**Harmonic gear reducer for rental robot arms**

**Who and why**
- We build small robot arms and rent them out by the week. Customers overload them, crash them and return them dirty.
- We need a harmonic (strain wave) gear reducer that carries the arm's next link itself. The field crew swaps it whole, with no adjustment.

**Performance**
- Ratio 120 to 1
- Output torque: 78 N m rated, 150 N m when starting and stopping, 304 N m momentary in a crash
- Payload: 16 kg on a level arm of 0.5 m
- Tilting moment on the output: 156 N m, as from 1.4 kN sideways, 100 mm beyond the output face
- Backlash: 1 arc minute at most
- Life: 8,000 hours at 3,000 rpm average input

**Must fit**
- Arm: bore 86 H7. Sixteen holes on a 96 mm circle, alternately clear for M5 and tapped M5.
- Motor: our 400 W servo, 1.27 N m rated; 14 mm shaft with a 5 mm key to DIN 6885.
- Motor plate: recess 67 H7. It closes the input side and must seal there.
- Input: four M4 threads on a 32 mm circle, at 45 degrees to the key, for a puller.
- Driven link: eight M8 screws on a 42 mm circle, 12 mm of thread; 20 mm centring spigot.

**Limits**
- 120 mm across and 55 mm long at most
- 1.6 kg at most
- Dusty, oily workshops, 0 to 40 °C; no grease may reach the customer's goods

**Volume and cost**
- 5,000 a year
- Factory cost under €250

**Maker**
- A precision gear and bearing shop. It has no hobs below module 0.5, and it grinds round and flat faces only.

# The design

**What the arm asks of the gear**

The payload gives 16 × 9.81 × 0.5 = 78.5 N m, which is the rated torque within 1%. A crash brings nearly four times that. The motor must supply 78 / 120 = 0.65 N m plus losses, so its 1.27 N m is enough at any efficiency above 52%.

At 3,000 rpm for 8,000 hours the flexing gear bends twice a turn, 2.9 thousand million times. It must be designed for endless fatigue life. One arc minute is only 0.009 mm at a tooth radius of 32 mm, so the toothed parts will need matching.

**A cup, because the arm's bore is 86 mm**

The flexible gear can be a cup with an inward floor or a hat with an outward one. Either floor needs about 10 mm of free width to flex. On a 62 mm barrel, a hat's floor would end at 82 mm, and its clamping ring and screws would no longer pass the 86 mm bore. The cup keeps its screws inside, so it wins.

The output hub and its bearing sit under the cup: 18 mm of hub plus 31 mm of cup makes 49 mm.

**Teeth from the ratio and a bought bearing**

Two teeth of difference and a ratio of 120 give 240 teeth on the cup and 242 in the fixed spline. A standard flexible ball bearing, 45.21 × 61.34 × 9 mm, bends the cup. With a rim around it, the pitch diameter comes to 63.6 mm and the module to 0.265. The cam lifts the cup by one module, 0.265 mm, at each end of its long axis.

The teeth are stubs 0.4 mm high with 20 degree flanks, rounded tips and full-radius gaps. The gaps matter because the rim bends under them. The cup opens like a cone, so its teeth sink 0.07 mm over the last 6.5 mm toward the mouth, to lie parallel with the spline's at the long axis.

Rated torque puts 78 / 0.0318 = 2.45 kN on the teeth. An estimated 50 teeth share it, about 49 N each, still to be tested.

No hob in the shop is this fine, so the cup is broached outside, as the spline is inside. The spline's bore is 73 mm below its teeth and the cup's barrel is thinner than its tooth roots, so the cutters run out freely. A straight broach can't sink the cup's teeth toward the mouth, though, unless an arbor stretches the mouth by 0.07 mm in radius during the cut; that is still to be tried.

**A thin cup that survives bending and crashes**

- **Rim:** 0.86 mm remains under the gaps, and 0.79 mm at the mouth, which swings 1.2 times as far as the plane of the balls. Bending there gives 3 × 210,000 × 0.318 × 0.393 / 31.06² = 82 MPa, before the notch effect of the teeth.
- **Barrel:** 0.35 mm thick. A crash gives 304,000 / (2π × 30.85² × 0.35) = 145 MPa of shear.
- **Floor:** 0.4 mm thick, and weakest where the boss's blend ends at 21.2 mm radius: 304,000 / (2π × 21.2² × 0.4) = 269 MPa.

Hardened and tempered 42CrMo4 yields at some 430 MPa in shear, so it carries the crash; endless bending isn't shown. The cost aim decides the grade: cup, spline, cam and clamp disc share one common steel, where a nickel steel would make a tougher but dearer cup. The cup is forged, hardened while thick, then turned thin, so it does not warp in the quench.

**Spline, housing and flange in one piece**

A separate toothed ring clamped by sixteen M3 screws would hold 16 × 3.3 kN × 0.12 × 0.0395 m = 250 N m by friction, short of 304. In one piece, the torque goes from the teeth straight into the flange. That also saves a ring and two joint faces, which serves the cost aim. The blank is a forged ring, since solid bar would waste the core.

**An output bearing built into the rings**

The M8 threads reach 50 mm across, so a catalogue crossed roller bearing needs more than a 50 mm bore. Of the next size, the standard 60 × 90 × 13 does not pass the arm's bore, and the slim 60 × 76 × 8 leaves only 5 mm around it for M3 screws with 5.5 mm heads. The raceways are therefore cut in the hub and outer ring: thirty 5 mm rollers on a 62 mm circle, alternately crossed.

The tilting moment loads the worst roller with 2 × 156 / (15 × 0.031) / 0.707 = 950 N, and the side force adds about 260 N. Over 3.6 mm of flank, 1.2 kN gives some 2,200 MPa of contact pressure. Raceways of 100Cr6 at 60 HRC stand about 4,000 MPa at rest.

A split outer ring would make loading easy, but adds a ring, ground faces that set the preload, and another leak path. Instead the rollers enter through a keyhole notch in the hub, 6 mm wide, closed by a plug. The plug is screwed in before the raceway is ground and stays with its hub, so its flank is flush.

The worst roller lifts the plug with 0.86 kN. Tipping about the back edge of the plug's foot, that asks 0.86 × 9.2 / 4 = 1.98 kN of the M3 screw, which is tightened to about 3.3 kN. The screw's head stands 1.5 mm over the hub's face, and the cup's boss lifts the floor 1.1 mm clear of it.

Moulded nylon spacers keep the rollers from rubbing on each other. At 150,000 a year a mould pays.

**Fastening the cup to the hub**

Eight M6 screws at 18 N m clamp with 8 × 15 = 120 kN, taken low. At a friction of 0.12 and 15 mm radius they hold 216 N m, so friction alone can carry starting and stopping. In a crash, four 3 mm pins on a 26 mm circle take the other 88 N m, 1.7 kN or 240 MPa of shear each, against over 700 in hardened steel. They are pressed into holes reamed through hub and cup together.

A clamp disc spreads the screws' load. The pins end under the screws' heads, which keep them from rising into the cup; toward the output, their tight fit holds them.

**An oval without an oval grinder**

The cam's oval is fine milled and its bore bored in one set-up. A fit of 0.02 mm takes up the wave bearing's play and stretches its inner race by about 93 MPa. The long axis lies square to the keyway.

**Keeping grease in**

A 58 × 70 × 5 shaft seal runs on the hub. One O-ring seals the housing joint and another the motor plate. The hub's centre bore is blind, and threadlocker seals the cup screws' through holes, and the tight pins close theirs. No cables or hoses pass through the unit.

**Assembly and service**

1. Set the hub in the outer ring and feed rollers and spacers through the notch. Fit plug, screw and shaft seal.
2. Fit cup, disc and M6 screws. Drill and ream the cup through the hub's holes, then press in the pins.
3. Fit the joint's O-ring and lower the spline over the cup. The cup is still round and its tips are 0.02 mm smaller across than the spline's, so any angle works. Fit sixteen M3 screws.
4. Press the wave bearing on the cam, turn the pair into the cup, and lay in the face O-ring.

The field crew changes the whole unit. In the workshop, the cam's M4 threads take a puller.

**Check against the brief**

- **Ratio:** met, 240 / 2 = 120.
- **Torque and payload:** cup and cup joint hold a crash by calculation. Whether the teeth jump at 304 N m is to be tested.
- **Tilting moment:** met by calculation. At the housing joint it is 165 N m, or 520 N on the worst M3 screw against 3.3 kN of preload.
- **Backlash:** to be tested. Flanks within 0.002 mm on both sides would give 26 arc seconds, but a lift 0.02 mm short opens each by 0.007 mm more, or 2 arc minutes in all. Cup and spline are matched; the cam and its bearing must be too, to hold the lift within 0.007 mm.
- **Life at speed:** to be tested. The cup is tumbled and not shot peened, and its steel is the cheaper choice. Its fatigue, notches included, and the wave bearing's life must be calculated before release.
- **Motor:** enough for the rated torque above 52% efficiency. Starting at 150 N m takes 150 / 120 = 1.25 N m plus losses, which needs the servo's short overload; to be tested, also with cold grease.
- **Interfaces:** met: 86 h7 pilot, 16 holes on 96 mm; 67 h7 spigot; 14 H7 bore, 5 mm key, four M4 on 32 mm; eight M8 on 42 mm, 12 mm of thread, 20 H7 recess.
- **Size:** met, 107 mm across and 49 mm long.
- **Mass:** met by calculation: the parts' volumes give about 1.5 kg with grease, within 1.6 kg; a unit is to be weighed.
- **Sealing and temperature:** to be tested. The input side is open until the motor plate is on, and the motor must seal its own shaft.
- **Cost:** not costed; prices for every part must show whether it stays under €250. The shared steel, one-piece housing, forgings and bought wave bearing serve it.

One trade-off remains: matched parts cannot be replaced singly. Two points are open with the buyer. The motor shaft alone centres the cam and holds it along the axis, so a swap without adjustment needs a fixed stop and fastening there. The gear can be driven backwards, so the arm's motor needs a brake.

design.py (build123d, millimetres) builds the pieces and their assembly, and ends with product, the parts list, where each made piece names the folder of its shop programs. Its other words: bodies: what moves as one, the first standing still; joins: how the copies of a body hold; joints: a tree, each at 0 in the pose drawn; flexible: thin and springy; couples: gears, screws, belts and cables; order: each copy with the way it comes from, and how far; show: about six seconds of the product at work; stands: false if it is held, hung or bolted down; mounted: what a wall, door or bench holds; hosted: borne by the machine named in part_of; bends: pressed aside as the other moves; part_of: the larger machine; yearly: how many are made in a year; spec: the ratings, loads, sizes and flows of such a product; tools: tool points with their payload.

FILE: design.py
"""Size 25 cup-type strain wave reducer, 120 to 1, with a crossed roller output bearing.

The oval cam bends the toothed mouth of the cup into the circular spline at two opposite places. The spline
has two teeth more than the cup, so each turn of the cam moves the cup, and the hub under it, two teeth back.
The unit stands on its output face; the axis is z.
"""
import math

from build123d import *


EDGE = 0.3  # broken edges
LEAD = 0.5  # lead-in chamfers
ROOT = 0.5  # radius in inside corners
FIT = 0.02  # play of a pilot, taken off the shaft
CSK = 0.3  # a hole's mouth is this much wider than the hole

# Ratings at the output, N m
RATED_TORQUE, MOMENTARY_TORQUE, TILTING_MOMENT = 78, 304, 156

# Gearing
CUP_TEETH = 240
SPLINE_TEETH = CUP_TEETH + 2
RATIO = CUP_TEETH / (SPLINE_TEETH - CUP_TEETH)
MODULE, TOOTH_W = 0.265, 12
WAVE = MODULE * (SPLINE_TEETH - CUP_TEETH) / 2  # the cam lifts the cup so far at its long axis, and lets it in as far at the short one
# Both rings have stub teeth of two arcs with a straight flank between them
PRESSURE_ANGLE = math.radians(20)
HALF_PITCH = math.pi * MODULE / 2
TOOTH_T = HALF_PITCH + 0.007  # on the pitch circle; this closes the backlash
FLANK_RISE = 0.055  # the straight flank ends so far over the pitch circle
TIP_R = 0.11  # the tips are rounded, so that they enter and leave the mesh clear of each other
GAP_R = 0.15  # the gaps end in a full radius, since the cup's rim bends to and fro under them
ADDENDUM = FLANK_RISE + TIP_R * (1 - math.sin(PRESSURE_ANGLE))
# The cup bends as a cone: its mouth swings 1.2 times as far as the plane of the balls, and the teeth's inner ends 0.7 times.
# So its teeth sink toward the mouth by about as much as the cone rises, and at the long axis lie parallel to the spline's.
LEAD_RELIEF, LEAD_RELIEF_L = 0.07, 6.5  # depth at the mouth, and length
TOPPING = 0.05  # the cutters take this off the turned blanks, and so cut tips and flanks together
CUP_TIP_D = MODULE * CUP_TEETH + 2 * ADDENDUM
SPLINE_TIP_D = MODULE * SPLINE_TEETH - 2 * ADDENDUM  # 0.02 wider than the cup's tips, so that the spline goes over the round cup
CUP_BLANK_D, SPLINE_BLANK_D = CUP_TIP_D + 2 * TOPPING, SPLINE_TIP_D - 2 * TOPPING

# Circular spline; z = 0 is its joint face on the outer ring
BODY_D = 85
NECK_H = 18  # up to the flange
PILOT_D, PILOT_H = 86, 5  # h7, for the host's 86 H7 bore
FLANGE_D, FLANGE_H = 107, 10
SPIGOT_D, SPIGOT_H = 67, 3  # h7, for a motor plate's 67 H7 recess
INPUT_FACE = NECK_H + FLANGE_H
SPLINE_H = INPUT_FACE + SPIGOT_H
ROOM_D, ROOM_H = 73, SPLINE_H - TOOTH_W  # H7 bore round the cup, which centres on the outer ring
ROOM_LEAD = (0.6, 1.2)  # lead-in for the O-ring, which also clears the radius at the foot of the outer ring's pilot: radial, axial
FLANGE_PCD, FLANGE_HOLES = 96, 8  # size 25 flange: 8 holes for M5 screws, and 8 M5 threads between them
FLANGE_HOLE_D, FLANGE_THREAD, FLANGE_CSK = 5.5, 5, 5.9
FACE_RING = (79, 2)  # O-ring to the motor plate, bore and cord: stretched onto its groove's inner wall, and squeezed by a quarter
FACE_GROOVE_D, FACE_GROOVE_W, FACE_GROOVE_H = 79.4, 2.6, 1.5
BODY_PCD, BODY_SCREWS = 79, 16
BODY_SCREW = (3, 20)  # thread and length, the latter
BODY_THREAD_H, BODY_DRILL_H = 8, 10

# Crossed roller bearing
RACE_D = 62  # circle of the rollers
RACE_Z = 11.5  # over the output face
ROLLERS, ROLLER_D, ROLLER_L, ROLLER_EDGE = 30, 5, 4.8, 0.2
# The bearing has no play: its rollers are picked from grades 0.002 apart, for a light preload
VEE = ROLLER_D / math.sqrt(2)  # from the rollers' circle to the apex of each 90 degree groove
RACE_GAP = 0.5  # from the rollers' circle to each ring's land
RELIEF_W, RELIEF_H = 1, 0.4  # grease and grinding groove in the apex, and its depth past it
SPACER_D, SPACER_L, SPACER_HOLE, SPACER_DRAFT = 4.1, 2.7, 1.5, 2
SPACER_WEB = 1.4  # leaves 1.4 round the train, twice what heat and damp take up; the last spacers are picked by size to set this, all drawn alike
SPACER_CUP_D = ROLLER_D + 2 * FIT
SPACER_GATE_ANGLE = 45  # from both rollers' axes: whichever way a spacer is put in, its gate's scar faces a corner of the raceway and clears the flanks

# Flexspline; z = 0 is the boss's face on the hub
CUP_H = SPLINE_H
CUP_BORE = 61.34  # the size 25 wave bearing's outside
CUP_WALL, CUP_FLOOR = 0.35, 0.4
CUP_CORNER = 1.5  # inside, between barrel and floor
BOSS_D, BOSS_H, BOSS_BORE, BOSS_BLEND = 40, 3, 20, 1.2
BAND_RUN_OUT = 2.5  # the toothed band tapers into the barrel
BARREL_D, FLOOR_Z, BAND_Z = CUP_BORE + 2 * CUP_WALL, BOSS_H - CUP_FLOOR, CUP_H - TOOTH_W

# Output hub; z = 0 is the output face
HUB_H = 18
HUB_FACE_D, HUB_FACE_H = 53.5, 0.5  # raised face
TRACK_D, TRACK_H = 58, 6.5  # the seal runs here
TRACK_LEAD = (0.6, 1)  # lead-in for the seal's lips: radial, axial
HUB_D = RACE_D - 2 * RACE_GAP
HUB_RECESS_D, HUB_RECESS_H = 20, 9  # H7, centres the driven link
HUB_BORE, HUB_BORE_H = 15, 23  # blind, so that no grease passes
HUB_PILOT_D, HUB_PILOT_TOP = BOSS_BORE - FIT, HUB_H + 4  # centres cup and clamp disc
HUB_NOSE_D, HUB_TOP = 17, HUB_BORE_H + 2  # the pilot ends in a cone, which leads them on and clears the screws' heads
OUTPUT_PCD, OUTPUT_HOLES, OUTPUT_THREAD = 42, 8, 8  # size 25 output face: 8 x M8 on 42
OUTPUT_THREAD_H, OUTPUT_DRILL_H = 12, 14.5
CUP_PCD, CUP_SCREWS = 30, 8
CUP_SCREW = (6, 22)  # their tips end 1 short of the output face
# The eight screws clamp with 135 kN and hold 200 to 300 N m by friction; four tight pins take the rest of the momentary torque, 1.9 kN each at most
PIN_PCD, PINS, PIN_ENTRY_D = 26, 4, 3.1  # drill, reamer and pins go in through these holes
PIN_ANGLE = 67.5  # from a cup screw
PIN_D, PIN_L, PIN_EDGE, PIN_SEAT_H = 3, 12, 0.2, 7  # ISO 8734 pins, m6
PIN_SEAT_D = PIN_D - 0.02  # reamed through hub and cup together, once they are screwed tight
# The rollers go in through a notch like a keyhole, whose eye keeps the plug from moving outward
NOTCH_W, NOTCH_EYE_D, NOTCH_CORNER = 6, 9, 2.5
NOTCH_R = 24  # to the middle of the eye

# Loading plug; z = 0 is the notch's floor, on the hub's axis
PLUG_H = HUB_H - RACE_Z
PLUG_FOOT_H, PLUG_STEP_R = 5, 27
PLUG_PLAY = 0.01  # in the eye and between the notch's sides
PLUG_SCREW = (3, 10)  # holds 1.7 times what a roller lifts at the rated tilting moment
PLUG_THREAD_H, PLUG_DRILL_H = 6.5, 8

# Outer ring; z = 0 is the end of its collar
RING_Z = 1  # over the output face, so that the driven link clears the seal
RING_H = HUB_H - RING_Z
COLLAR_D, COLLAR_H = 72.8, 3.5
RING_BORE = RACE_D + 2 * RACE_GAP
RING_PILOT_D, RING_PILOT_BORE, RING_TOP = ROOM_D - FIT, 68, RING_H + 4.5
JOINT_RING = (71, 1)  # O-ring on the pilot, squeezed by a quarter
JOINT_GROOVE_D, JOINT_GROOVE_W, JOINT_GROOVE_Z = 71.5, 1.5, 2.2  # its middle lies so far over the joint face
SEAL_OD, SEAL_W = 70, 5  # shaft seal 58 x 70 x 5, in an H8 bore
SEAL_NOTCHES, SEAL_NOTCH, SEAL_NOTCH_PCD = 12, (2.8, 3, 0.5), 66

# Clamp disc: spreads the screws' load; the pins pass through it and stop under the screws' heads
DISC_D, DISC_H, DISC_ROUND = 41, 2, 0.8
DISC_BORE = BOSS_BORE + 0.1

# Flexible ball bearing, size 25: 45.21 x 61.34 x 9 with 7/32 inch balls; z = 0 is the plane of the balls
BEARING_BORE, INNER_W, OUTER_W = 45.21, 6.35, 9
INNER_LAND_D, OUTER_LAND_D = 48.6, 58.2
BALLS, BALL_D = 23, 5.556
GROOVE_R = 0.52 * BALL_D
BEARING_PLAY = 0.02  # radial, as sold; the fit on the cam takes it up, so that the balls pass on the whole lift
BALL_PCD = (BEARING_BORE + CUP_BORE) / 2
CAGE_T, CAGE_BACK, CAGE_PRONG, CAGE_PLAY = 2.4, 4, 1.5, 0.1  # thickness, reach below and above the balls' plane, play in a pocket
GREASE_FLOOR, BALL_BARE = 1.9, 0.12  # the grease lies from this height up, and the balls stand so far out of it

# Cam; z = 0 is its underside
CAM_TOP = 47.5  # over the output face
CAM_SEAT_D = BEARING_BORE + BEARING_PLAY  # mean of the oval; this press fit stretches the race by 95 MPa, and holds twice the 240 N with which the cup pushes at the momentary torque
CAM_H, CAM_SHOULDER_D = 9, 48
CAM_SHOULDER_H = CAM_H - INNER_W
CAM_BORE, KEY_W, KEY_OVER = 14, 5, 16.3  # H7, for a 14 mm motor shaft with a DIN 6885 key 5 x 5
CAM_PCD, CAM_HOLES, CAM_THREAD, CAM_CSK = 32, 4, 4, 5.2
BALL_Z = CAM_TOP - INNER_W / 2

HOUSING_ANGLE = 11.25
OUTPUT_ANGLE = 15
CAM_ANGLE = 12  # the keyway; the oval's long axis is square to it, and there a tooth of the cup stands in a gap of the spline
SEAL_ANGLE = 25

# ISO 4762 heads: diameter, height, key, socket depth; ISO 261 pitches; ISO 273 clearance holes
HEAD = {3: (5.5, 3, 2.5, 1.65), 6: (10, 6, 5, 3.3)}
PITCH = {3: 0.5, 4: 0.7, 5: 0.8, 6: 1, 8: 1.25}
CLEARANCE = {3: 3.4, 6: 6.4}

UP = (Align.CENTER, Align.CENTER, Align.MIN)


def half_section(*corners):
    """Sketch of a turned shape from (diameter, height) corners."""
    with BuildSketch(Plane.XZ) as sketch:
        Polygon(*[(d / 2, z) for d, z in corners], align=None)
    return sketch.sketch


def rims(builder, *corners):
    """The circular edges about the axis at these (diameter, height) corners."""
    circles = [e for e in builder.edges().filter_by(GeomType.CIRCLE) if math.hypot(e.arc_center.X, e.arc_center.Y) < 1e-4]
    return [e for e in circles for d, z in corners if abs(2 * e.radius - d) < 1e-4 and abs(e.arc_center.Z - z) < 1e-4]


def underside(z):
    """A face at height z that looks down."""
    return Plane(origin=(0, 0, z), x_dir=(1, 0, 0), z_dir=(0, 0, -1))


def vee(land_d, z, way):
    """Corners of a raceway in a land, from below upward; way is 1 in the outer ring and -1 in the hub."""
    mouth = VEE - RACE_GAP
    neck_d = RACE_D + way * (2 * VEE - RELIEF_W)
    floor_d = RACE_D + way * 2 * (VEE + RELIEF_H)
    low, high = z - RELIEF_W / 2, z + RELIEF_W / 2
    return [(land_d, z - mouth), (neck_d, low), (floor_d, low), (floor_d, high), (neck_d, high), (land_d, z + mouth)]


def toothed_outline(teeth, way, sink=0):
    """Edges round a ring of teeth, in order. way is 1 on the cup, where a tooth lies on +x, and -1 in the spline, where a gap does; sink draws all toward the axis."""
    pitch_r, sin, cos = MODULE * teeth / 2, math.sin(PRESSURE_ANGLE), math.cos(PRESSURE_ANGLE)
    # Points of one flank: distance from the tooth's middle, and rise over the pitch circle
    foot = HALF_PITCH - GAP_R * cos, (TOOTH_T / 2 - HALF_PITCH + GAP_R * cos) * cos / sin
    shoulder = TOOTH_T / 2 - FLANK_RISE * sin / cos, FLANK_RISE
    crown = shoulder[0] - TIP_R * cos, ADDENDUM

    def point(k, side, across, rise):
        angle = (2 * k + (way < 0)) * math.pi / teeth + side * across / pitch_r
        return Vector(math.cos(angle), math.sin(angle)) * (pitch_r + way * rise - sink)

    edges = []
    for k in range(teeth):
        a, b, c, d, e, f = (point(k, side, *at) for side in (-1, 1) for at in (foot, shoulder, crown)[::-side])
        edges += [Edge.make_line(a, b), Edge.make_tangent_arc(b, b - a, c), Edge.make_line(c, d), Edge.make_tangent_arc(d, d - c, e), Edge.make_line(e, f),
                  Edge.make_tangent_arc(f, f - e, point(k + 1, -1, *foot))]
    return edges


def oval(d):
    """Half axes along x and y of a circle that the cam has bent."""
    return d / 2 - WAVE, d / 2 + WAVE


def ball_places():
    a, b = oval(BALL_PCD)
    return [Pos(a * math.cos(2 * math.pi * k / BALLS), b * math.sin(2 * math.pi * k / BALLS)) * Rot(0, 0, 360 * k / BALLS) for k in range(BALLS)]


def roller_places():
    """Each roller leans 45 degrees, the other way than the last; the first lies at the notch."""
    return [place * Rot(0, 90 * k - 45, 0) for k, place in enumerate(PolarLocations(RACE_D / 2, ROLLERS))]


def spacer_places():
    """A spacer settles on the shortest line between the axes of its two rollers."""
    rollers, places = roller_places(), []
    for one, other in zip(rollers, rollers[1:] + rollers[:1]):
        u, v, step = one.z_axis.direction, other.z_axis.direction, other.position - one.position
        start, end = one.position + u * step.dot(u), other.position - v * step.dot(v)
        places.append(Location(Plane((start + end) / 2, x_dir=u, z_dir=u.cross(v) * u.cross(v).dot(step))) * Rot(0, 0, -SPACER_GATE_ANGLE))
    return places


def make_circular_spline():
    pilot_z, groove_z = NECK_H - PILOT_H, INPUT_FACE - FACE_GROOVE_H
    groove_od = FACE_GROOVE_D + 2 * FACE_GROOVE_W
    with BuildPart() as spline:
        revolve(half_section(
            (ROOM_D + 2 * ROOM_LEAD[0], 0), (BODY_D, 0), (BODY_D, pilot_z), (PILOT_D, pilot_z + LEAD), (PILOT_D, NECK_H),
            (FLANGE_D, NECK_H), (FLANGE_D, INPUT_FACE), (groove_od, INPUT_FACE), (groove_od, groove_z),
            (FACE_GROOVE_D, groove_z), (FACE_GROOVE_D, INPUT_FACE), (SPIGOT_D, INPUT_FACE), (SPIGOT_D, SPLINE_H),
            (SPLINE_BLANK_D, SPLINE_H), (SPLINE_BLANK_D, ROOM_H), (ROOM_D, ROOM_H), (ROOM_D, ROOM_LEAD[1])), Axis.Z)
        chamfer(rims(spline, (BODY_D, 0), (FLANGE_D, NECK_H), (FLANGE_D, INPUT_FACE), (SPIGOT_D, SPLINE_H), (SPLINE_BLANK_D, SPLINE_H)), EDGE)
        chamfer(rims(spline, (SPLINE_BLANK_D, ROOM_H)), LEAD)  # leads the cup's teeth in
        fillet(rims(spline, (PILOT_D, NECK_H), (SPIGOT_D, INPUT_FACE), (ROOM_D, ROOM_H)), ROOT)
        for face in (Plane.XY.offset(INPUT_FACE), underside(NECK_H)):
            with Locations(face):
                with PolarLocations(FLANGE_PCD / 2, FLANGE_HOLES):
                    CounterSinkHole(FLANGE_HOLE_D / 2, FLANGE_CSK / 2, FLANGE_H / 2, 90)
                with PolarLocations(FLANGE_PCD / 2, FLANGE_HOLES, 180 / FLANGE_HOLES):
                    CounterSinkHole(FLANGE_THREAD / 2, FLANGE_CSK / 2, FLANGE_H / 2, 90)
        with Locations(underside(0)), PolarLocations(BODY_PCD / 2, BODY_SCREWS):
            CounterSinkHole(BODY_SCREW[0] / 2, (BODY_SCREW[0] + CSK) / 2, BODY_THREAD_H, 90)
            Hole((BODY_SCREW[0] - PITCH[BODY_SCREW[0]]) / 2, BODY_DRILL_H)
        with BuildSketch(Plane.XY.offset(ROOM_H)):
            add(Face(Wire(toothed_outline(SPLINE_TEETH, -1))))
        extrude(amount=TOOTH_W, mode=Mode.SUBTRACT)
    return spline.part


def make_flexspline():
    # The cup is drawn round, as it is made: its tips then just clear the spline's, and it lies WAVE deep in the wave bearing that presses it out at the long axis.
    # Bent so, its teeth stand 0.23 deep in the spline's, the flanks come within 0.002 of each other over the whole width, and some 50 teeth share the rated torque.
    # The tips enter and leave about 40 degrees from the long axis, with 0.035 to 0.09 to spare; a lift that is 0.02 off moves the flanks by about 0.007.
    # Cup and spline are measured over pins and matched into sets for backlash.
    with BuildPart() as cup:
        revolve(half_section(
            (BOSS_BORE, 0), (BOSS_D, 0), (BOSS_D, FLOOR_Z), (BARREL_D, FLOOR_Z), (BARREL_D, BAND_Z - BAND_RUN_OUT),
            (CUP_BLANK_D, BAND_Z), (CUP_BLANK_D, CUP_H), (CUP_BORE, CUP_H), (CUP_BORE, BOSS_H), (BOSS_BORE, BOSS_H)), Axis.Z)
        fillet(rims(cup, (CUP_BORE, BOSS_H)), CUP_CORNER)
        fillet(rims(cup, (BARREL_D, FLOOR_Z)), CUP_CORNER + CUP_WALL)
        fillet(rims(cup, (BOSS_D, FLOOR_Z)), BOSS_BLEND)
        chamfer(rims(cup, (BOSS_BORE, 0), (CUP_BLANK_D, CUP_H)), LEAD)
        chamfer(rims(cup, (BOSS_D, 0), (CUP_BORE, CUP_H)), EDGE)
        with Locations(underside(0)):
            with PolarLocations(CUP_PCD / 2, CUP_SCREWS):
                CounterSinkHole(CLEARANCE[CUP_SCREW[0]] / 2, (CLEARANCE[CUP_SCREW[0]] + CSK) / 2, BOSS_H, 90)
            with PolarLocations(PIN_PCD / 2, PINS, -PIN_ANGLE):
                Hole(PIN_SEAT_D / 2, BOSS_H)
        for z, sink in ((0, 0), (CUP_H - LEAD_RELIEF_L, 0), (CUP_H, LEAD_RELIEF)):
            with BuildSketch(Plane.XY.offset(z)):
                add(Face(Wire(toothed_outline(CUP_TEETH, 1, sink))))
        loft(ruled=True, mode=Mode.INTERSECT)
    return cup.part


def make_outer_ring():
    low, high = (RING_H + JOINT_GROOVE_Z + side * JOINT_GROOVE_W / 2 for side in (-1, 1))
    with BuildPart() as ring:
        revolve(half_section(
            (SEAL_OD, 0), (COLLAR_D, 0), (COLLAR_D, COLLAR_H), (BODY_D, COLLAR_H), (BODY_D, RING_H), (RING_PILOT_D, RING_H),
            (RING_PILOT_D, low), (JOINT_GROOVE_D, low), (JOINT_GROOVE_D, high), (RING_PILOT_D, high), (RING_PILOT_D, RING_TOP),
            (RING_PILOT_BORE, RING_TOP), (RING_PILOT_BORE, RING_H), (RING_BORE, RING_H),
            *vee(RING_BORE, RACE_Z - RING_Z, 1)[::-1], (RING_BORE, SEAL_W), (SEAL_OD, SEAL_W)), Axis.Z)
        chamfer(rims(ring, (SEAL_OD, 0), (COLLAR_D, 0), (BODY_D, COLLAR_H), (BODY_D, RING_H), (RING_BORE, RING_H)), EDGE)
        chamfer(rims(ring, (RING_PILOT_D, RING_TOP)), LEAD)
        fillet(rims(ring, (COLLAR_D, COLLAR_H), (SEAL_OD, SEAL_W), (RING_PILOT_D, RING_H), (RING_PILOT_BORE, RING_H)), ROOT)
        with Locations((0, 0, RING_H)), PolarLocations(BODY_PCD / 2, BODY_SCREWS):
            CounterSinkHole(CLEARANCE[BODY_SCREW[0]] / 2, (CLEARANCE[BODY_SCREW[0]] + CSK) / 2, RING_H - COLLAR_H, 90)
    return ring.part


def notch_block(play, soften):
    """The loading notch less play, as a solid on z = 0 that reaches past the hub's rim; soften is fillet or chamfer, for its floor's edges."""
    with BuildPart() as block:
        with BuildSketch() as keyhole:
            with Locations((NOTCH_R, 0)):
                Circle((NOTCH_EYE_D - play) / 2)
                Rectangle(NOTCH_EYE_D, NOTCH_W - play, align=(Align.MIN, Align.CENTER))
            fillet(keyhole.vertices().filter_by_position(Axis.X, NOTCH_R, HUB_D / 2), NOTCH_CORNER + play / 2)
        extrude(amount=PLUG_H)
        soften(block.edges().group_by(Axis.Z)[0], ROOT)
    return block.part


def make_hub():
    with BuildPart() as hub:
        revolve(half_section(
            (HUB_RECESS_D, 0), (HUB_FACE_D, 0), (HUB_FACE_D + 2 * HUB_FACE_H, HUB_FACE_H), (TRACK_D - 2 * TRACK_LEAD[0], HUB_FACE_H),
            (TRACK_D, HUB_FACE_H + TRACK_LEAD[1]), (TRACK_D, TRACK_H), (HUB_D, TRACK_H), *vee(HUB_D, RACE_Z, -1), (HUB_D, HUB_H),
            (HUB_PILOT_D, HUB_H), (HUB_PILOT_D, HUB_PILOT_TOP), (HUB_NOSE_D, HUB_TOP), (0, HUB_TOP),
            (0, HUB_BORE_H), (HUB_BORE, HUB_BORE_H), (HUB_BORE, HUB_RECESS_H), (HUB_RECESS_D, HUB_RECESS_H)), Axis.Z)
        chamfer(rims(hub, (HUB_RECESS_D, 0), (HUB_BORE, HUB_RECESS_H), (HUB_D, TRACK_H), (HUB_D, HUB_H)), EDGE)
        fillet(rims(hub, (TRACK_D, TRACK_H), (HUB_PILOT_D, HUB_H), (HUB_RECESS_D, HUB_RECESS_H)), ROOT)
        with Locations(underside(0)):
            with PolarLocations(OUTPUT_PCD / 2, OUTPUT_HOLES, 180 / OUTPUT_HOLES):
                CounterSinkHole(OUTPUT_THREAD / 2, (OUTPUT_THREAD + CSK) / 2, OUTPUT_THREAD_H, 90)
                Hole((OUTPUT_THREAD - PITCH[OUTPUT_THREAD]) / 2, OUTPUT_DRILL_H)
            with PolarLocations(CUP_PCD / 2, CUP_SCREWS):
                CounterSinkHole(CUP_SCREW[0] / 2, (CUP_SCREW[0] + CSK) / 2, HUB_H / 2, 90)
            with PolarLocations(PIN_PCD / 2, PINS, -PIN_ANGLE):
                Hole(PIN_ENTRY_D / 2, HUB_H - PIN_SEAT_H)
        with Locations((0, 0, HUB_H)):
            with PolarLocations(CUP_PCD / 2, CUP_SCREWS):
                CounterSinkHole(CUP_SCREW[0] / 2, (CUP_SCREW[0] + CSK) / 2, HUB_H / 2, 90)
            with PolarLocations(PIN_PCD / 2, PINS, PIN_ANGLE):
                Hole(PIN_SEAT_D / 2, PIN_SEAT_H)
        with Locations((0, 0, RACE_Z)):
            add(notch_block(0, fillet), mode=Mode.SUBTRACT)
        with Locations((NOTCH_R, 0, RACE_Z)):
            CounterSinkHole(PLUG_SCREW[0] / 2, (PLUG_SCREW[0] + CSK) / 2, PLUG_THREAD_H, 90)
            Hole((PLUG_SCREW[0] - PITCH[PLUG_SCREW[0]]) / 2, PLUG_DRILL_H)
    return hub.part


def plug_face():
    """Corners of the plug's half of the raceway: the relief's floor, the flank's foot and the flank's end on the land."""
    return vee(HUB_D, 0, -1)[3:]


def make_plug():
    # It is screwed into its hub before the raceway is ground, and stays with that hub: its flank is flush, and bears like the rest.
    # The edges of the two joints across the flank are stoned.
    floor, neck, mouth = plug_face()
    with BuildPart() as plug:
        revolve(half_section((HUB_BORE, 0), (floor[0], 0), floor, neck, mouth, (mouth[0], PLUG_H), (HUB_BORE, PLUG_H)), Axis.Z)
        add(notch_block(PLUG_PLAY, chamfer), mode=Mode.INTERSECT)
        with Locations((0, 0, PLUG_FOOT_H)):
            Box(2 * PLUG_STEP_R, NOTCH_EYE_D, PLUG_H, align=UP, mode=Mode.SUBTRACT)
        with Locations((NOTCH_R, 0, PLUG_FOOT_H)):
            Hole(CLEARANCE[PLUG_SCREW[0]] / 2, PLUG_FOOT_H)
    return plug.part


def make_spacer():
    # Its axis z lies along the raceway, and its gate on +x. The two hollow faces are crossed like the rollers; the hole holds grease.
    end_r = SPACER_D / 2 - SPACER_L / 2 * math.tan(math.radians(SPACER_DRAFT))
    with BuildPart() as spacer:
        revolve(half_section((SPACER_HOLE, -SPACER_L / 2), (2 * end_r, -SPACER_L / 2), (SPACER_D, 0), (2 * end_r, SPACER_L / 2), (SPACER_HOLE, SPACER_L / 2)), Axis.Z)
        for side, turn in ((1, (90, 0, 0)), (-1, (0, 90, 0))):
            with Locations(Pos(0, 0, side * (SPACER_WEB + SPACER_CUP_D) / 2) * Rot(0, 0, SPACER_GATE_ANGLE)):
                Cylinder(SPACER_CUP_D / 2, 2 * SPACER_D, rotation=turn, mode=Mode.SUBTRACT)
    return spacer.part


def make_clamp_disc():
    with BuildPart() as disc:
        revolve(half_section((DISC_BORE, 0), (DISC_D, 0), (DISC_D, DISC_H), (DISC_BORE, DISC_H)), Axis.Z)
        fillet(rims(disc, (DISC_D, 0)), DISC_ROUND)  # the cup's floor flexes under this edge
        chamfer(rims(disc, (DISC_D, DISC_H), (DISC_BORE, 0)), EDGE)
        with Locations((0, 0, DISC_H)):
            with PolarLocations(CUP_PCD / 2, CUP_SCREWS):
                CounterSinkHole(CLEARANCE[CUP_SCREW[0]] / 2, (CLEARANCE[CUP_SCREW[0]] + CSK) / 2, DISC_H, 90)
            with PolarLocations(PIN_PCD / 2, PINS, PIN_ANGLE):
                Hole(CLEARANCE[PIN_D] / 2, DISC_H)
    return disc.part


def make_cam():
    with BuildPart() as cam:
        Cylinder(CAM_SHOULDER_D / 2, CAM_SHOULDER_H, align=UP)
        chamfer(rims(cam, (CAM_SHOULDER_D, 0)), EDGE)
        with BuildSketch(Plane.XY.offset(CAM_SHOULDER_H)):
            Ellipse(*oval(CAM_SEAT_D))
        extrude(amount=INNER_W)
        chamfer(cam.edges().group_by(Axis.Z)[-1], EDGE)
        for face in (Plane.XY.offset(CAM_H), underside(0)):
            with Locations(face):
                CounterSinkHole(CAM_BORE / 2, CAM_BORE / 2 + EDGE, CAM_H / 2, 90)
                with PolarLocations(CAM_PCD / 2, CAM_HOLES, 180 / CAM_HOLES):
                    CounterSinkHole(CAM_THREAD / 2, CAM_CSK / 2, CAM_H / 2, 90)
        Box(KEY_OVER - CAM_BORE / 2, KEY_W, CAM_H, align=(Align.MIN, Align.CENTER, Align.MIN), mode=Mode.SUBTRACT)
    return cam.part


def oval_path(d):
    """The line round which a section of the wave bearing is swept; it starts WAVE inside the circle d."""
    return Edge.make_ellipse(*oval(d))


def race_section(inner_d, outer_d, width, way):
    """way is 1 for the outer race and -1 for the inner; the groove's bottom touches the balls."""
    with BuildSketch(Plane.XZ) as sketch:
        with Locations(((inner_d + outer_d) / 4, 0)):
            Rectangle((outer_d - inner_d) / 2, width)
        chamfer(sketch.vertices(), EDGE)
        with Locations((BALL_PCD / 2 - way * (GROOVE_R - BALL_D / 2), 0)):
            Circle(GROOVE_R, mode=Mode.SUBTRACT)
    return sketch.sketch


def make_inner_race():
    # The wave bearing is sold round, and is drawn as it sits on the cam.
    with BuildPart() as race:
        sweep(Pos(-WAVE, 0, 0) * race_section(BEARING_BORE, INNER_LAND_D, INNER_W, -1), oval_path(BEARING_BORE), is_frenet=True)
    return race.part


def make_outer_race():
    with BuildPart() as race:
        sweep(Pos(-WAVE, 0, 0) * race_section(OUTER_LAND_D, CUP_BORE, OUTER_W, 1), oval_path(CUP_BORE), is_frenet=True)
    return race.part


def make_ball():
    with BuildPart() as ball:
        Sphere(BALL_D / 2)
    return ball.part


def make_cage():
    # A crown that snaps over the balls from inside the cup.
    with BuildPart() as cage:
        with BuildSketch(Plane.XY.offset(-CAGE_BACK)):
            Ellipse(*oval(BALL_PCD + CAGE_T))
            Ellipse(*oval(BALL_PCD - CAGE_T), mode=Mode.SUBTRACT)
        extrude(amount=CAGE_BACK + CAGE_PRONG)
        with Locations(*ball_places()):
            Cylinder(BALL_D / 2 + CAGE_PLAY, 2 * CAGE_T, rotation=(0, 90, 0), mode=Mode.SUBTRACT)
    return cage.part


def make_grease():
    # It covers the cage and climbs both races; the tops of the balls stand out of it.
    with BuildSketch(Plane.XZ) as section:
        with BuildLine():
            inner, outer = (INNER_LAND_D / 2, INNER_W / 2 - EDGE), (OUTER_LAND_D / 2, OUTER_W / 2 - EDGE)
            Polyline(inner, (inner[0], GREASE_FLOOR), (outer[0], GREASE_FLOOR), outer)
            ThreePointArc(outer, (BALL_PCD / 2, BALL_D / 2 - BALL_BARE), inner)
        make_face()
    with BuildPart() as grease:
        sweep(Pos(-WAVE, 0, 0) * section.sketch, oval_path(BALL_PCD), is_frenet=True)
        with Locations(*ball_places()):
            Sphere(BALL_D / 2, rotation=(0, 90, 180), mode=Mode.SUBTRACT)
    return grease.part


def make_roller():
    with BuildPart() as roller:
        Cylinder(ROLLER_D / 2, ROLLER_L)
        chamfer(roller.edges().filter_by(GeomType.CIRCLE), ROLLER_EDGE)
    return roller.part


def make_shaft_seal():
    # The air side lies on z = 0. Corners are (distance from the shaft, height); the lips are drawn as they sit.
    room = (SEAL_OD - TRACK_D) / 2
    case = [(2.2, 0), (room - 0.3, 0), (room, 0.3), (room, SEAL_W - 0.8), (room - 0.5, SEAL_W), (room - 1.3, SEAL_W), (room - 1.3, 1.7)]
    lips = [(1.5, 1.7), (1.3, 2.2), (1.4, 3.1), (1.4, 4), (1.8, 4.2), (1.8, 4.6), (1, 4.6), (0, 3.7), (0.7, 2.2), (0.7, 1.5), (0, 1), (0, 0.6), (1.2, 0.9), (2, 0.7)]
    with BuildPart() as seal:
        with BuildSketch(Plane.XZ):
            Polygon(*[(TRACK_D / 2 + r, z) for r, z in case + lips], align=None)
            with Locations((TRACK_D / 2 + 1.7, 3.5)):
                Circle(0.6)  # garter spring
        revolve(axis=Axis.Z)
        with PolarLocations(SEAL_NOTCH_PCD / 2, SEAL_NOTCHES):
            Box(*SEAL_NOTCH, align=UP, mode=Mode.SUBTRACT)
    return seal.part


def make_o_ring(bore, cord):
    with BuildPart() as ring:
        Torus((bore + cord) / 2, cord / 2)
    return ring.part


def make_cap_screw(d, length):
    head_d, head_h, key, socket_h = HEAD[d]
    with BuildPart() as screw:
        revolve(half_section((0, -length), (d, -length), (d, 0), (head_d, 0), (head_d, head_h), (0, head_h)), Axis.Z)
        chamfer(rims(screw, (d, -length), (head_d, head_h)), d / 10)
        with BuildSketch(Plane.XY.offset(head_h)):
            RegularPolygon(key / 2, 6, major_radius=False)
        extrude(amount=-socket_h, mode=Mode.SUBTRACT)
    return screw.part


def make_dowel_pin():
    with BuildPart() as pin:
        Cylinder(PIN_D / 2, PIN_L, align=UP)
        chamfer(pin.edges().filter_by(GeomType.CIRCLE), PIN_EDGE)
    return pin.part


if __name__ == "__main__":
    housing, output = Rot(0, 0, HOUSING_ANGLE), Rot(0, 0, OUTPUT_ANGLE)
    bearing = Pos(0, 0, BALL_Z) * Rot(0, 0, CAM_ANGLE)
    race = Pos(0, 0, RACE_Z) * output
    body_screw, cup_screw = make_cap_screw(*BODY_SCREW), make_cap_screw(*CUP_SCREW)
    roller, spacer, ball, pin = make_roller(), make_spacer(), make_ball(), make_dowel_pin()
    assembly = Compound(children=[
        Pos(0, 0, HUB_H) * housing * make_circular_spline(),  # Circular spline-1
        Pos(0, 0, RING_Z) * housing * make_outer_ring(),  # Outer ring-1
        Pos(0, 0, RING_Z) * Rot(0, 0, SEAL_ANGLE) * make_shaft_seal(),  # Shaft seal-1
        Pos(0, 0, HUB_H + JOINT_GROOVE_Z) * make_o_ring(*JOINT_RING),  # Joint seal ring-1
        Pos(0, 0, HUB_H + INPUT_FACE - FACE_GROOVE_H + FACE_RING[1] / 2) * make_o_ring(*FACE_RING),  # Face seal ring-1
        *[Pos(0, 0, RING_Z + COLLAR_H) * housing * place * Rot(180, 0, 0) * body_screw for place in PolarLocations(BODY_PCD / 2, BODY_SCREWS)],  # Housing screw
        output * make_hub(),  # Output hub-1
        race * make_plug(),  # Loading plug-1
        output * Pos(NOTCH_R, 0, RACE_Z + PLUG_FOOT_H) * make_cap_screw(*PLUG_SCREW),  # Plug screw-1
        *[race * place * roller for place in roller_places()],  # Roller
        *[race * place * spacer for place in spacer_places()],  # Roller spacer
        Pos(0, 0, HUB_H) * output * make_flexspline(),  # Flexspline-1
        *[Pos(0, 0, HUB_H - PIN_SEAT_H) * output * place * pin for place in PolarLocations(PIN_PCD / 2, PINS, PIN_ANGLE)],  # Dowel pin
        Pos(0, 0, HUB_H + BOSS_H) * output * make_clamp_disc(),  # Clamp disc-1
        *[Pos(0, 0, HUB_H + BOSS_H + DISC_H) * output * place * cup_screw for place in PolarLocations(CUP_PCD / 2, CUP_SCREWS)],  # Cup screw
        Pos(0, 0, CAM_TOP - CAM_H) * Rot(0, 0, CAM_ANGLE) * make_cam(),  # Cam-1
        bearing * make_inner_race(),  # Wave bearing inner race-1
        bearing * make_outer_race(),  # Wave bearing outer race-1
        *[bearing * place * ball for place in ball_places()],  # Wave bearing ball
        bearing * make_cage(),  # Wave bearing cage-1
        bearing * make_grease(),  # Wave bearing grease-1
    ])


def copies(name, count):
    return [f"{name}-{k + 1}" for k in range(count)]


def put(names, way, travel):
    return {"put": names, "from": [0, 0, way], "travel": travel}


def loading():
    """Rollers and spacers go down the hub's notch in turn, slide along its flank into the raceway, and are pushed round to their places."""
    x, y = math.cos(math.radians(OUTPUT_ANGLE)), math.sin(math.radians(OUTPUT_ANGLE))
    train = [name for pair in zip(copies("Roller", ROLLERS), copies("Roller spacer", ROLLERS)) for name in pair]
    steps = [{"put": [name], "path": [[-VEE * x, -VEE * y, VEE], [0, 0, 15]]} for name in train]
    for k, step in enumerate(steps[1:], 1):
        step["turn"] = {"at": [0, 0, RACE_Z], "axis": [0, 0, 1], "angle": -k * 180 / ROLLERS}
    steps[-1]["turn"]["angle"] += 360  # the last spacer goes the short way; then the last roller slides in along its own axis, between two hollow faces
    return [*steps[-2:0:-1], steps[-1], steps[0]]


WAVE_BEARING = "flexible ball bearing 45.21 x 61.34 x 9 for strain wave gears, size 25, filled with grease"
BEARING_PARTS = ["Wave bearing inner race-1", "Wave bearing outer race-1", "Wave bearing cage-1", "Wave bearing grease-1", *copies("Wave bearing ball", BALLS)]

product = {
    "name": "Strain wave reducer CS-25-120-II",
    "yearly": 5000,
    "pieces": {
        "Circular spline": {"folder": "circular_spline", "material": "alloy steel 42CrMo4", "finish": "bright steel"},
        "Flexspline": {"folder": "flexspline", "material": "alloy steel 42CrMo4", "finish": "bright steel", "flexible": True},
        "Outer ring": {"folder": "outer_ring", "material": "bearing steel 100Cr6", "finish": "bright steel"},
        "Output hub": {"folder": "output_hub", "material": "bearing steel 100Cr6", "finish": "bright steel"},
        "Loading plug": {"folder": "loading_plug", "material": "bearing steel 100Cr6", "finish": "bright steel"},
        "Roller spacer": {"folder": "roller_spacer", "material": "PA6", "finish": "white plastic"},
        "Clamp disc": {"folder": "clamp_disc", "material": "alloy steel 42CrMo4", "finish": "bright steel"},
        "Cam": {"folder": "cam", "material": "alloy steel 42CrMo4", "finish": "bright steel"},
        "Wave bearing inner race": {"bought": WAVE_BEARING, "material": "bearing steel", "finish": "bright steel", "grams": 11},
        "Wave bearing outer race": {"bought": WAVE_BEARING, "material": "bearing steel", "finish": "bright steel", "grams": 19},
        "Wave bearing ball": {"bought": WAVE_BEARING, "material": "bearing steel", "finish": "bright steel", "grams": 0.7},
        "Wave bearing cage": {"bought": WAVE_BEARING, "material": "PA6-GF30", "finish": "white plastic", "grams": 1.4},
        "Wave bearing grease": {"bought": WAVE_BEARING, "material": "lithium soap grease", "finish": "#e4de28 plastic", "grams": 1},
        # Teeth, cup and rollers take about 20 g more of this grease, which has no shape of its own and is left out
        "Roller": {"bought": "cylindrical bearing roller 5 x 4.8, hardened and ground", "material": "bearing steel", "finish": "bright steel", "grams": 0.73},
        "Shaft seal": {"bought": "rotary shaft seal 58 x 70 x 5, type AS, nbr", "material": "rubber NBR", "finish": "black rubber", "grams": 10},
        "Face seal ring": {"bought": "ORING 79x2", "material": "rubber NBR", "finish": "black rubber"},
        "Joint seal ring": {"bought": "ORING 71x1", "material": "rubber NBR", "finish": "black rubber"},
        # All screws are class 12.9, M3 tightened to 2 N m and M6 to 18, with threadlocker, which also seals the cup screws' through holes
        "Housing screw": {"bought": "ISO4762 M3x20", "finish": "bright steel"},
        "Cup screw": {"bought": "ISO4762 M6x22", "finish": "bright steel"},
        "Plug screw": {"bought": "ISO4762 M3x10"},
        "Dowel pin": {"bought": "hardened dowel pin 3 m6 x 12, steel, ISO 8734", "material": "hardened steel, 60 HRC", "finish": "ground steel", "grams": 0.66},
    },
    # The wave bearing's outer race turns with the cup, but its oval with the cam, where all of it is listed; the rollers circle at half the hub's speed, but are listed with the housing
    "bodies": {
        "housing": ["Circular spline-1", "Outer ring-1", "Shaft seal-1", "Joint seal ring-1", "Face seal ring-1", *copies("Housing screw", BODY_SCREWS),
                    *copies("Roller", ROLLERS), *copies("Roller spacer", ROLLERS)],
        "output": ["Output hub-1", "Loading plug-1", "Plug screw-1", "Flexspline-1", "Clamp disc-1", *copies("Dowel pin", PINS), *copies("Cup screw", CUP_SCREWS)],
        "wave generator": ["Cam-1", *BEARING_PARTS],
    },
    "joins": [
        ["Shaft seal-1", "Outer ring-1", "press"],
        ["Face seal ring-1", "Circular spline-1", "press"],  # it only clings to its groove by its stretch, until the host's motor plate squeezes it
        ["Wave bearing inner race-1", "Cam-1", "press"],
        *[[pin, seat, "press"] for pin in copies("Dowel pin", PINS) for seat in ("Output hub-1", "Flexspline-1")],
    ],
    "joints": [
        {"name": "input", "type": "hinge", "on": "housing", "moves": "wave generator", "at": [0, 0, BALL_Z], "axis": [0, 0, 1], "hosted": True},  # the host's motor shaft centres the cam and holds it along the axis
        {"name": "output", "type": "hinge", "on": "housing", "moves": "output", "at": [0, 0, RACE_Z], "axis": [0, 0, 1]},
    ],
    # The bearing presses the cup's 240 teeth into the fixed spline's 242: the teeth lie between cup and spline, and the pair named is the moving one that drives them
    "couples": [{"follows": "output", "drive": "input", "ratio": -1 / RATIO, "between": ["Flexspline-1", "Wave bearing outer race-1"]}],
    "bends": [["Flexspline-1", "Wave bearing outer race-1"]],
    # The unit is sold without motor, brake, encoder or cables; the host machine has these
    "order": [
        {"put": ["Outer ring-1"]},
        put(["Output hub-1"], 1, 25),  # a fixture holds the two rings until the rollers are in
        *loading(),
        put(["Loading plug-1"], 1, 12),
        put(["Plug screw-1"], 1, 15),
        put(["Shaft seal-1"], -1, 10),
        put(["Flexspline-1"], 1, 12),
        put(["Clamp disc-1"], 1, 32),
        put(copies("Cup screw", CUP_SCREWS), 1, 50),
        put(copies("Dowel pin", PINS), -1, 25),  # first the cup is drilled and reamed through the hub's holes, and blown clean
        put(["Joint seal ring-1"], 1, 35),
        put(["Circular spline-1"], 1, 35),  # the cup is still round, and its teeth pass inside the spline's at any angle
        put(copies("Housing screw", BODY_SCREWS), -1, 26),
        {"group": "wave generator", "steps": [{"put": ["Cam-1"]}, put(BEARING_PARTS, 1, 12)]},
        put(["@wave generator"], 1, 15),  # it is turned as it goes in, until its oval meets the cup's
        put(["Face seal ring-1"], 1, 8),
    ],
    "show": [{"move": {"input": 720}, "seconds": 2}, {"move": {"input": 180 * RATIO}, "seconds": 4, "steady": True}],
    "stands": False,
    "mounted": ["Circular spline-1"],
    "part_of": "robot joint, whose motor shaft carries the cam",
    "tools": [{"on": "Output hub-1", "at": [0, 0, 0], "payload_kg": 16}],  # the rated torque, on a level arm of 0.5 m
    "spec": {
        "grams": 1450,
        "size": [FLANGE_D, FLANGE_D, HUB_H + SPLINE_H],
        "mates": [["Circular spline-1", f"PCD {FLANGE_PCD}"], ["Output hub-1", f"PCD {OUTPUT_PCD}"], ["Output hub-1", f"M{OUTPUT_THREAD}"], ["Cam-1", f"PCD {CAM_PCD}"]],
        "work": [{"drive": "input", "by": "motor", "out": "output", "travel": 360 / RATIO, "newtons": 1000 * RATED_TORQUE, "rated": 1270}],  # the host's 400 W servo
        "loads": [{"joint": "output", "newton_metres": MOMENTARY_TORQUE},
                  {"on": "Output hub-1", "newtons": 1000 * TILTING_MOMENT / (RACE_Z + 100), "way": [1, 0, 0], "at": [0, 0, -100]}],
    },
}
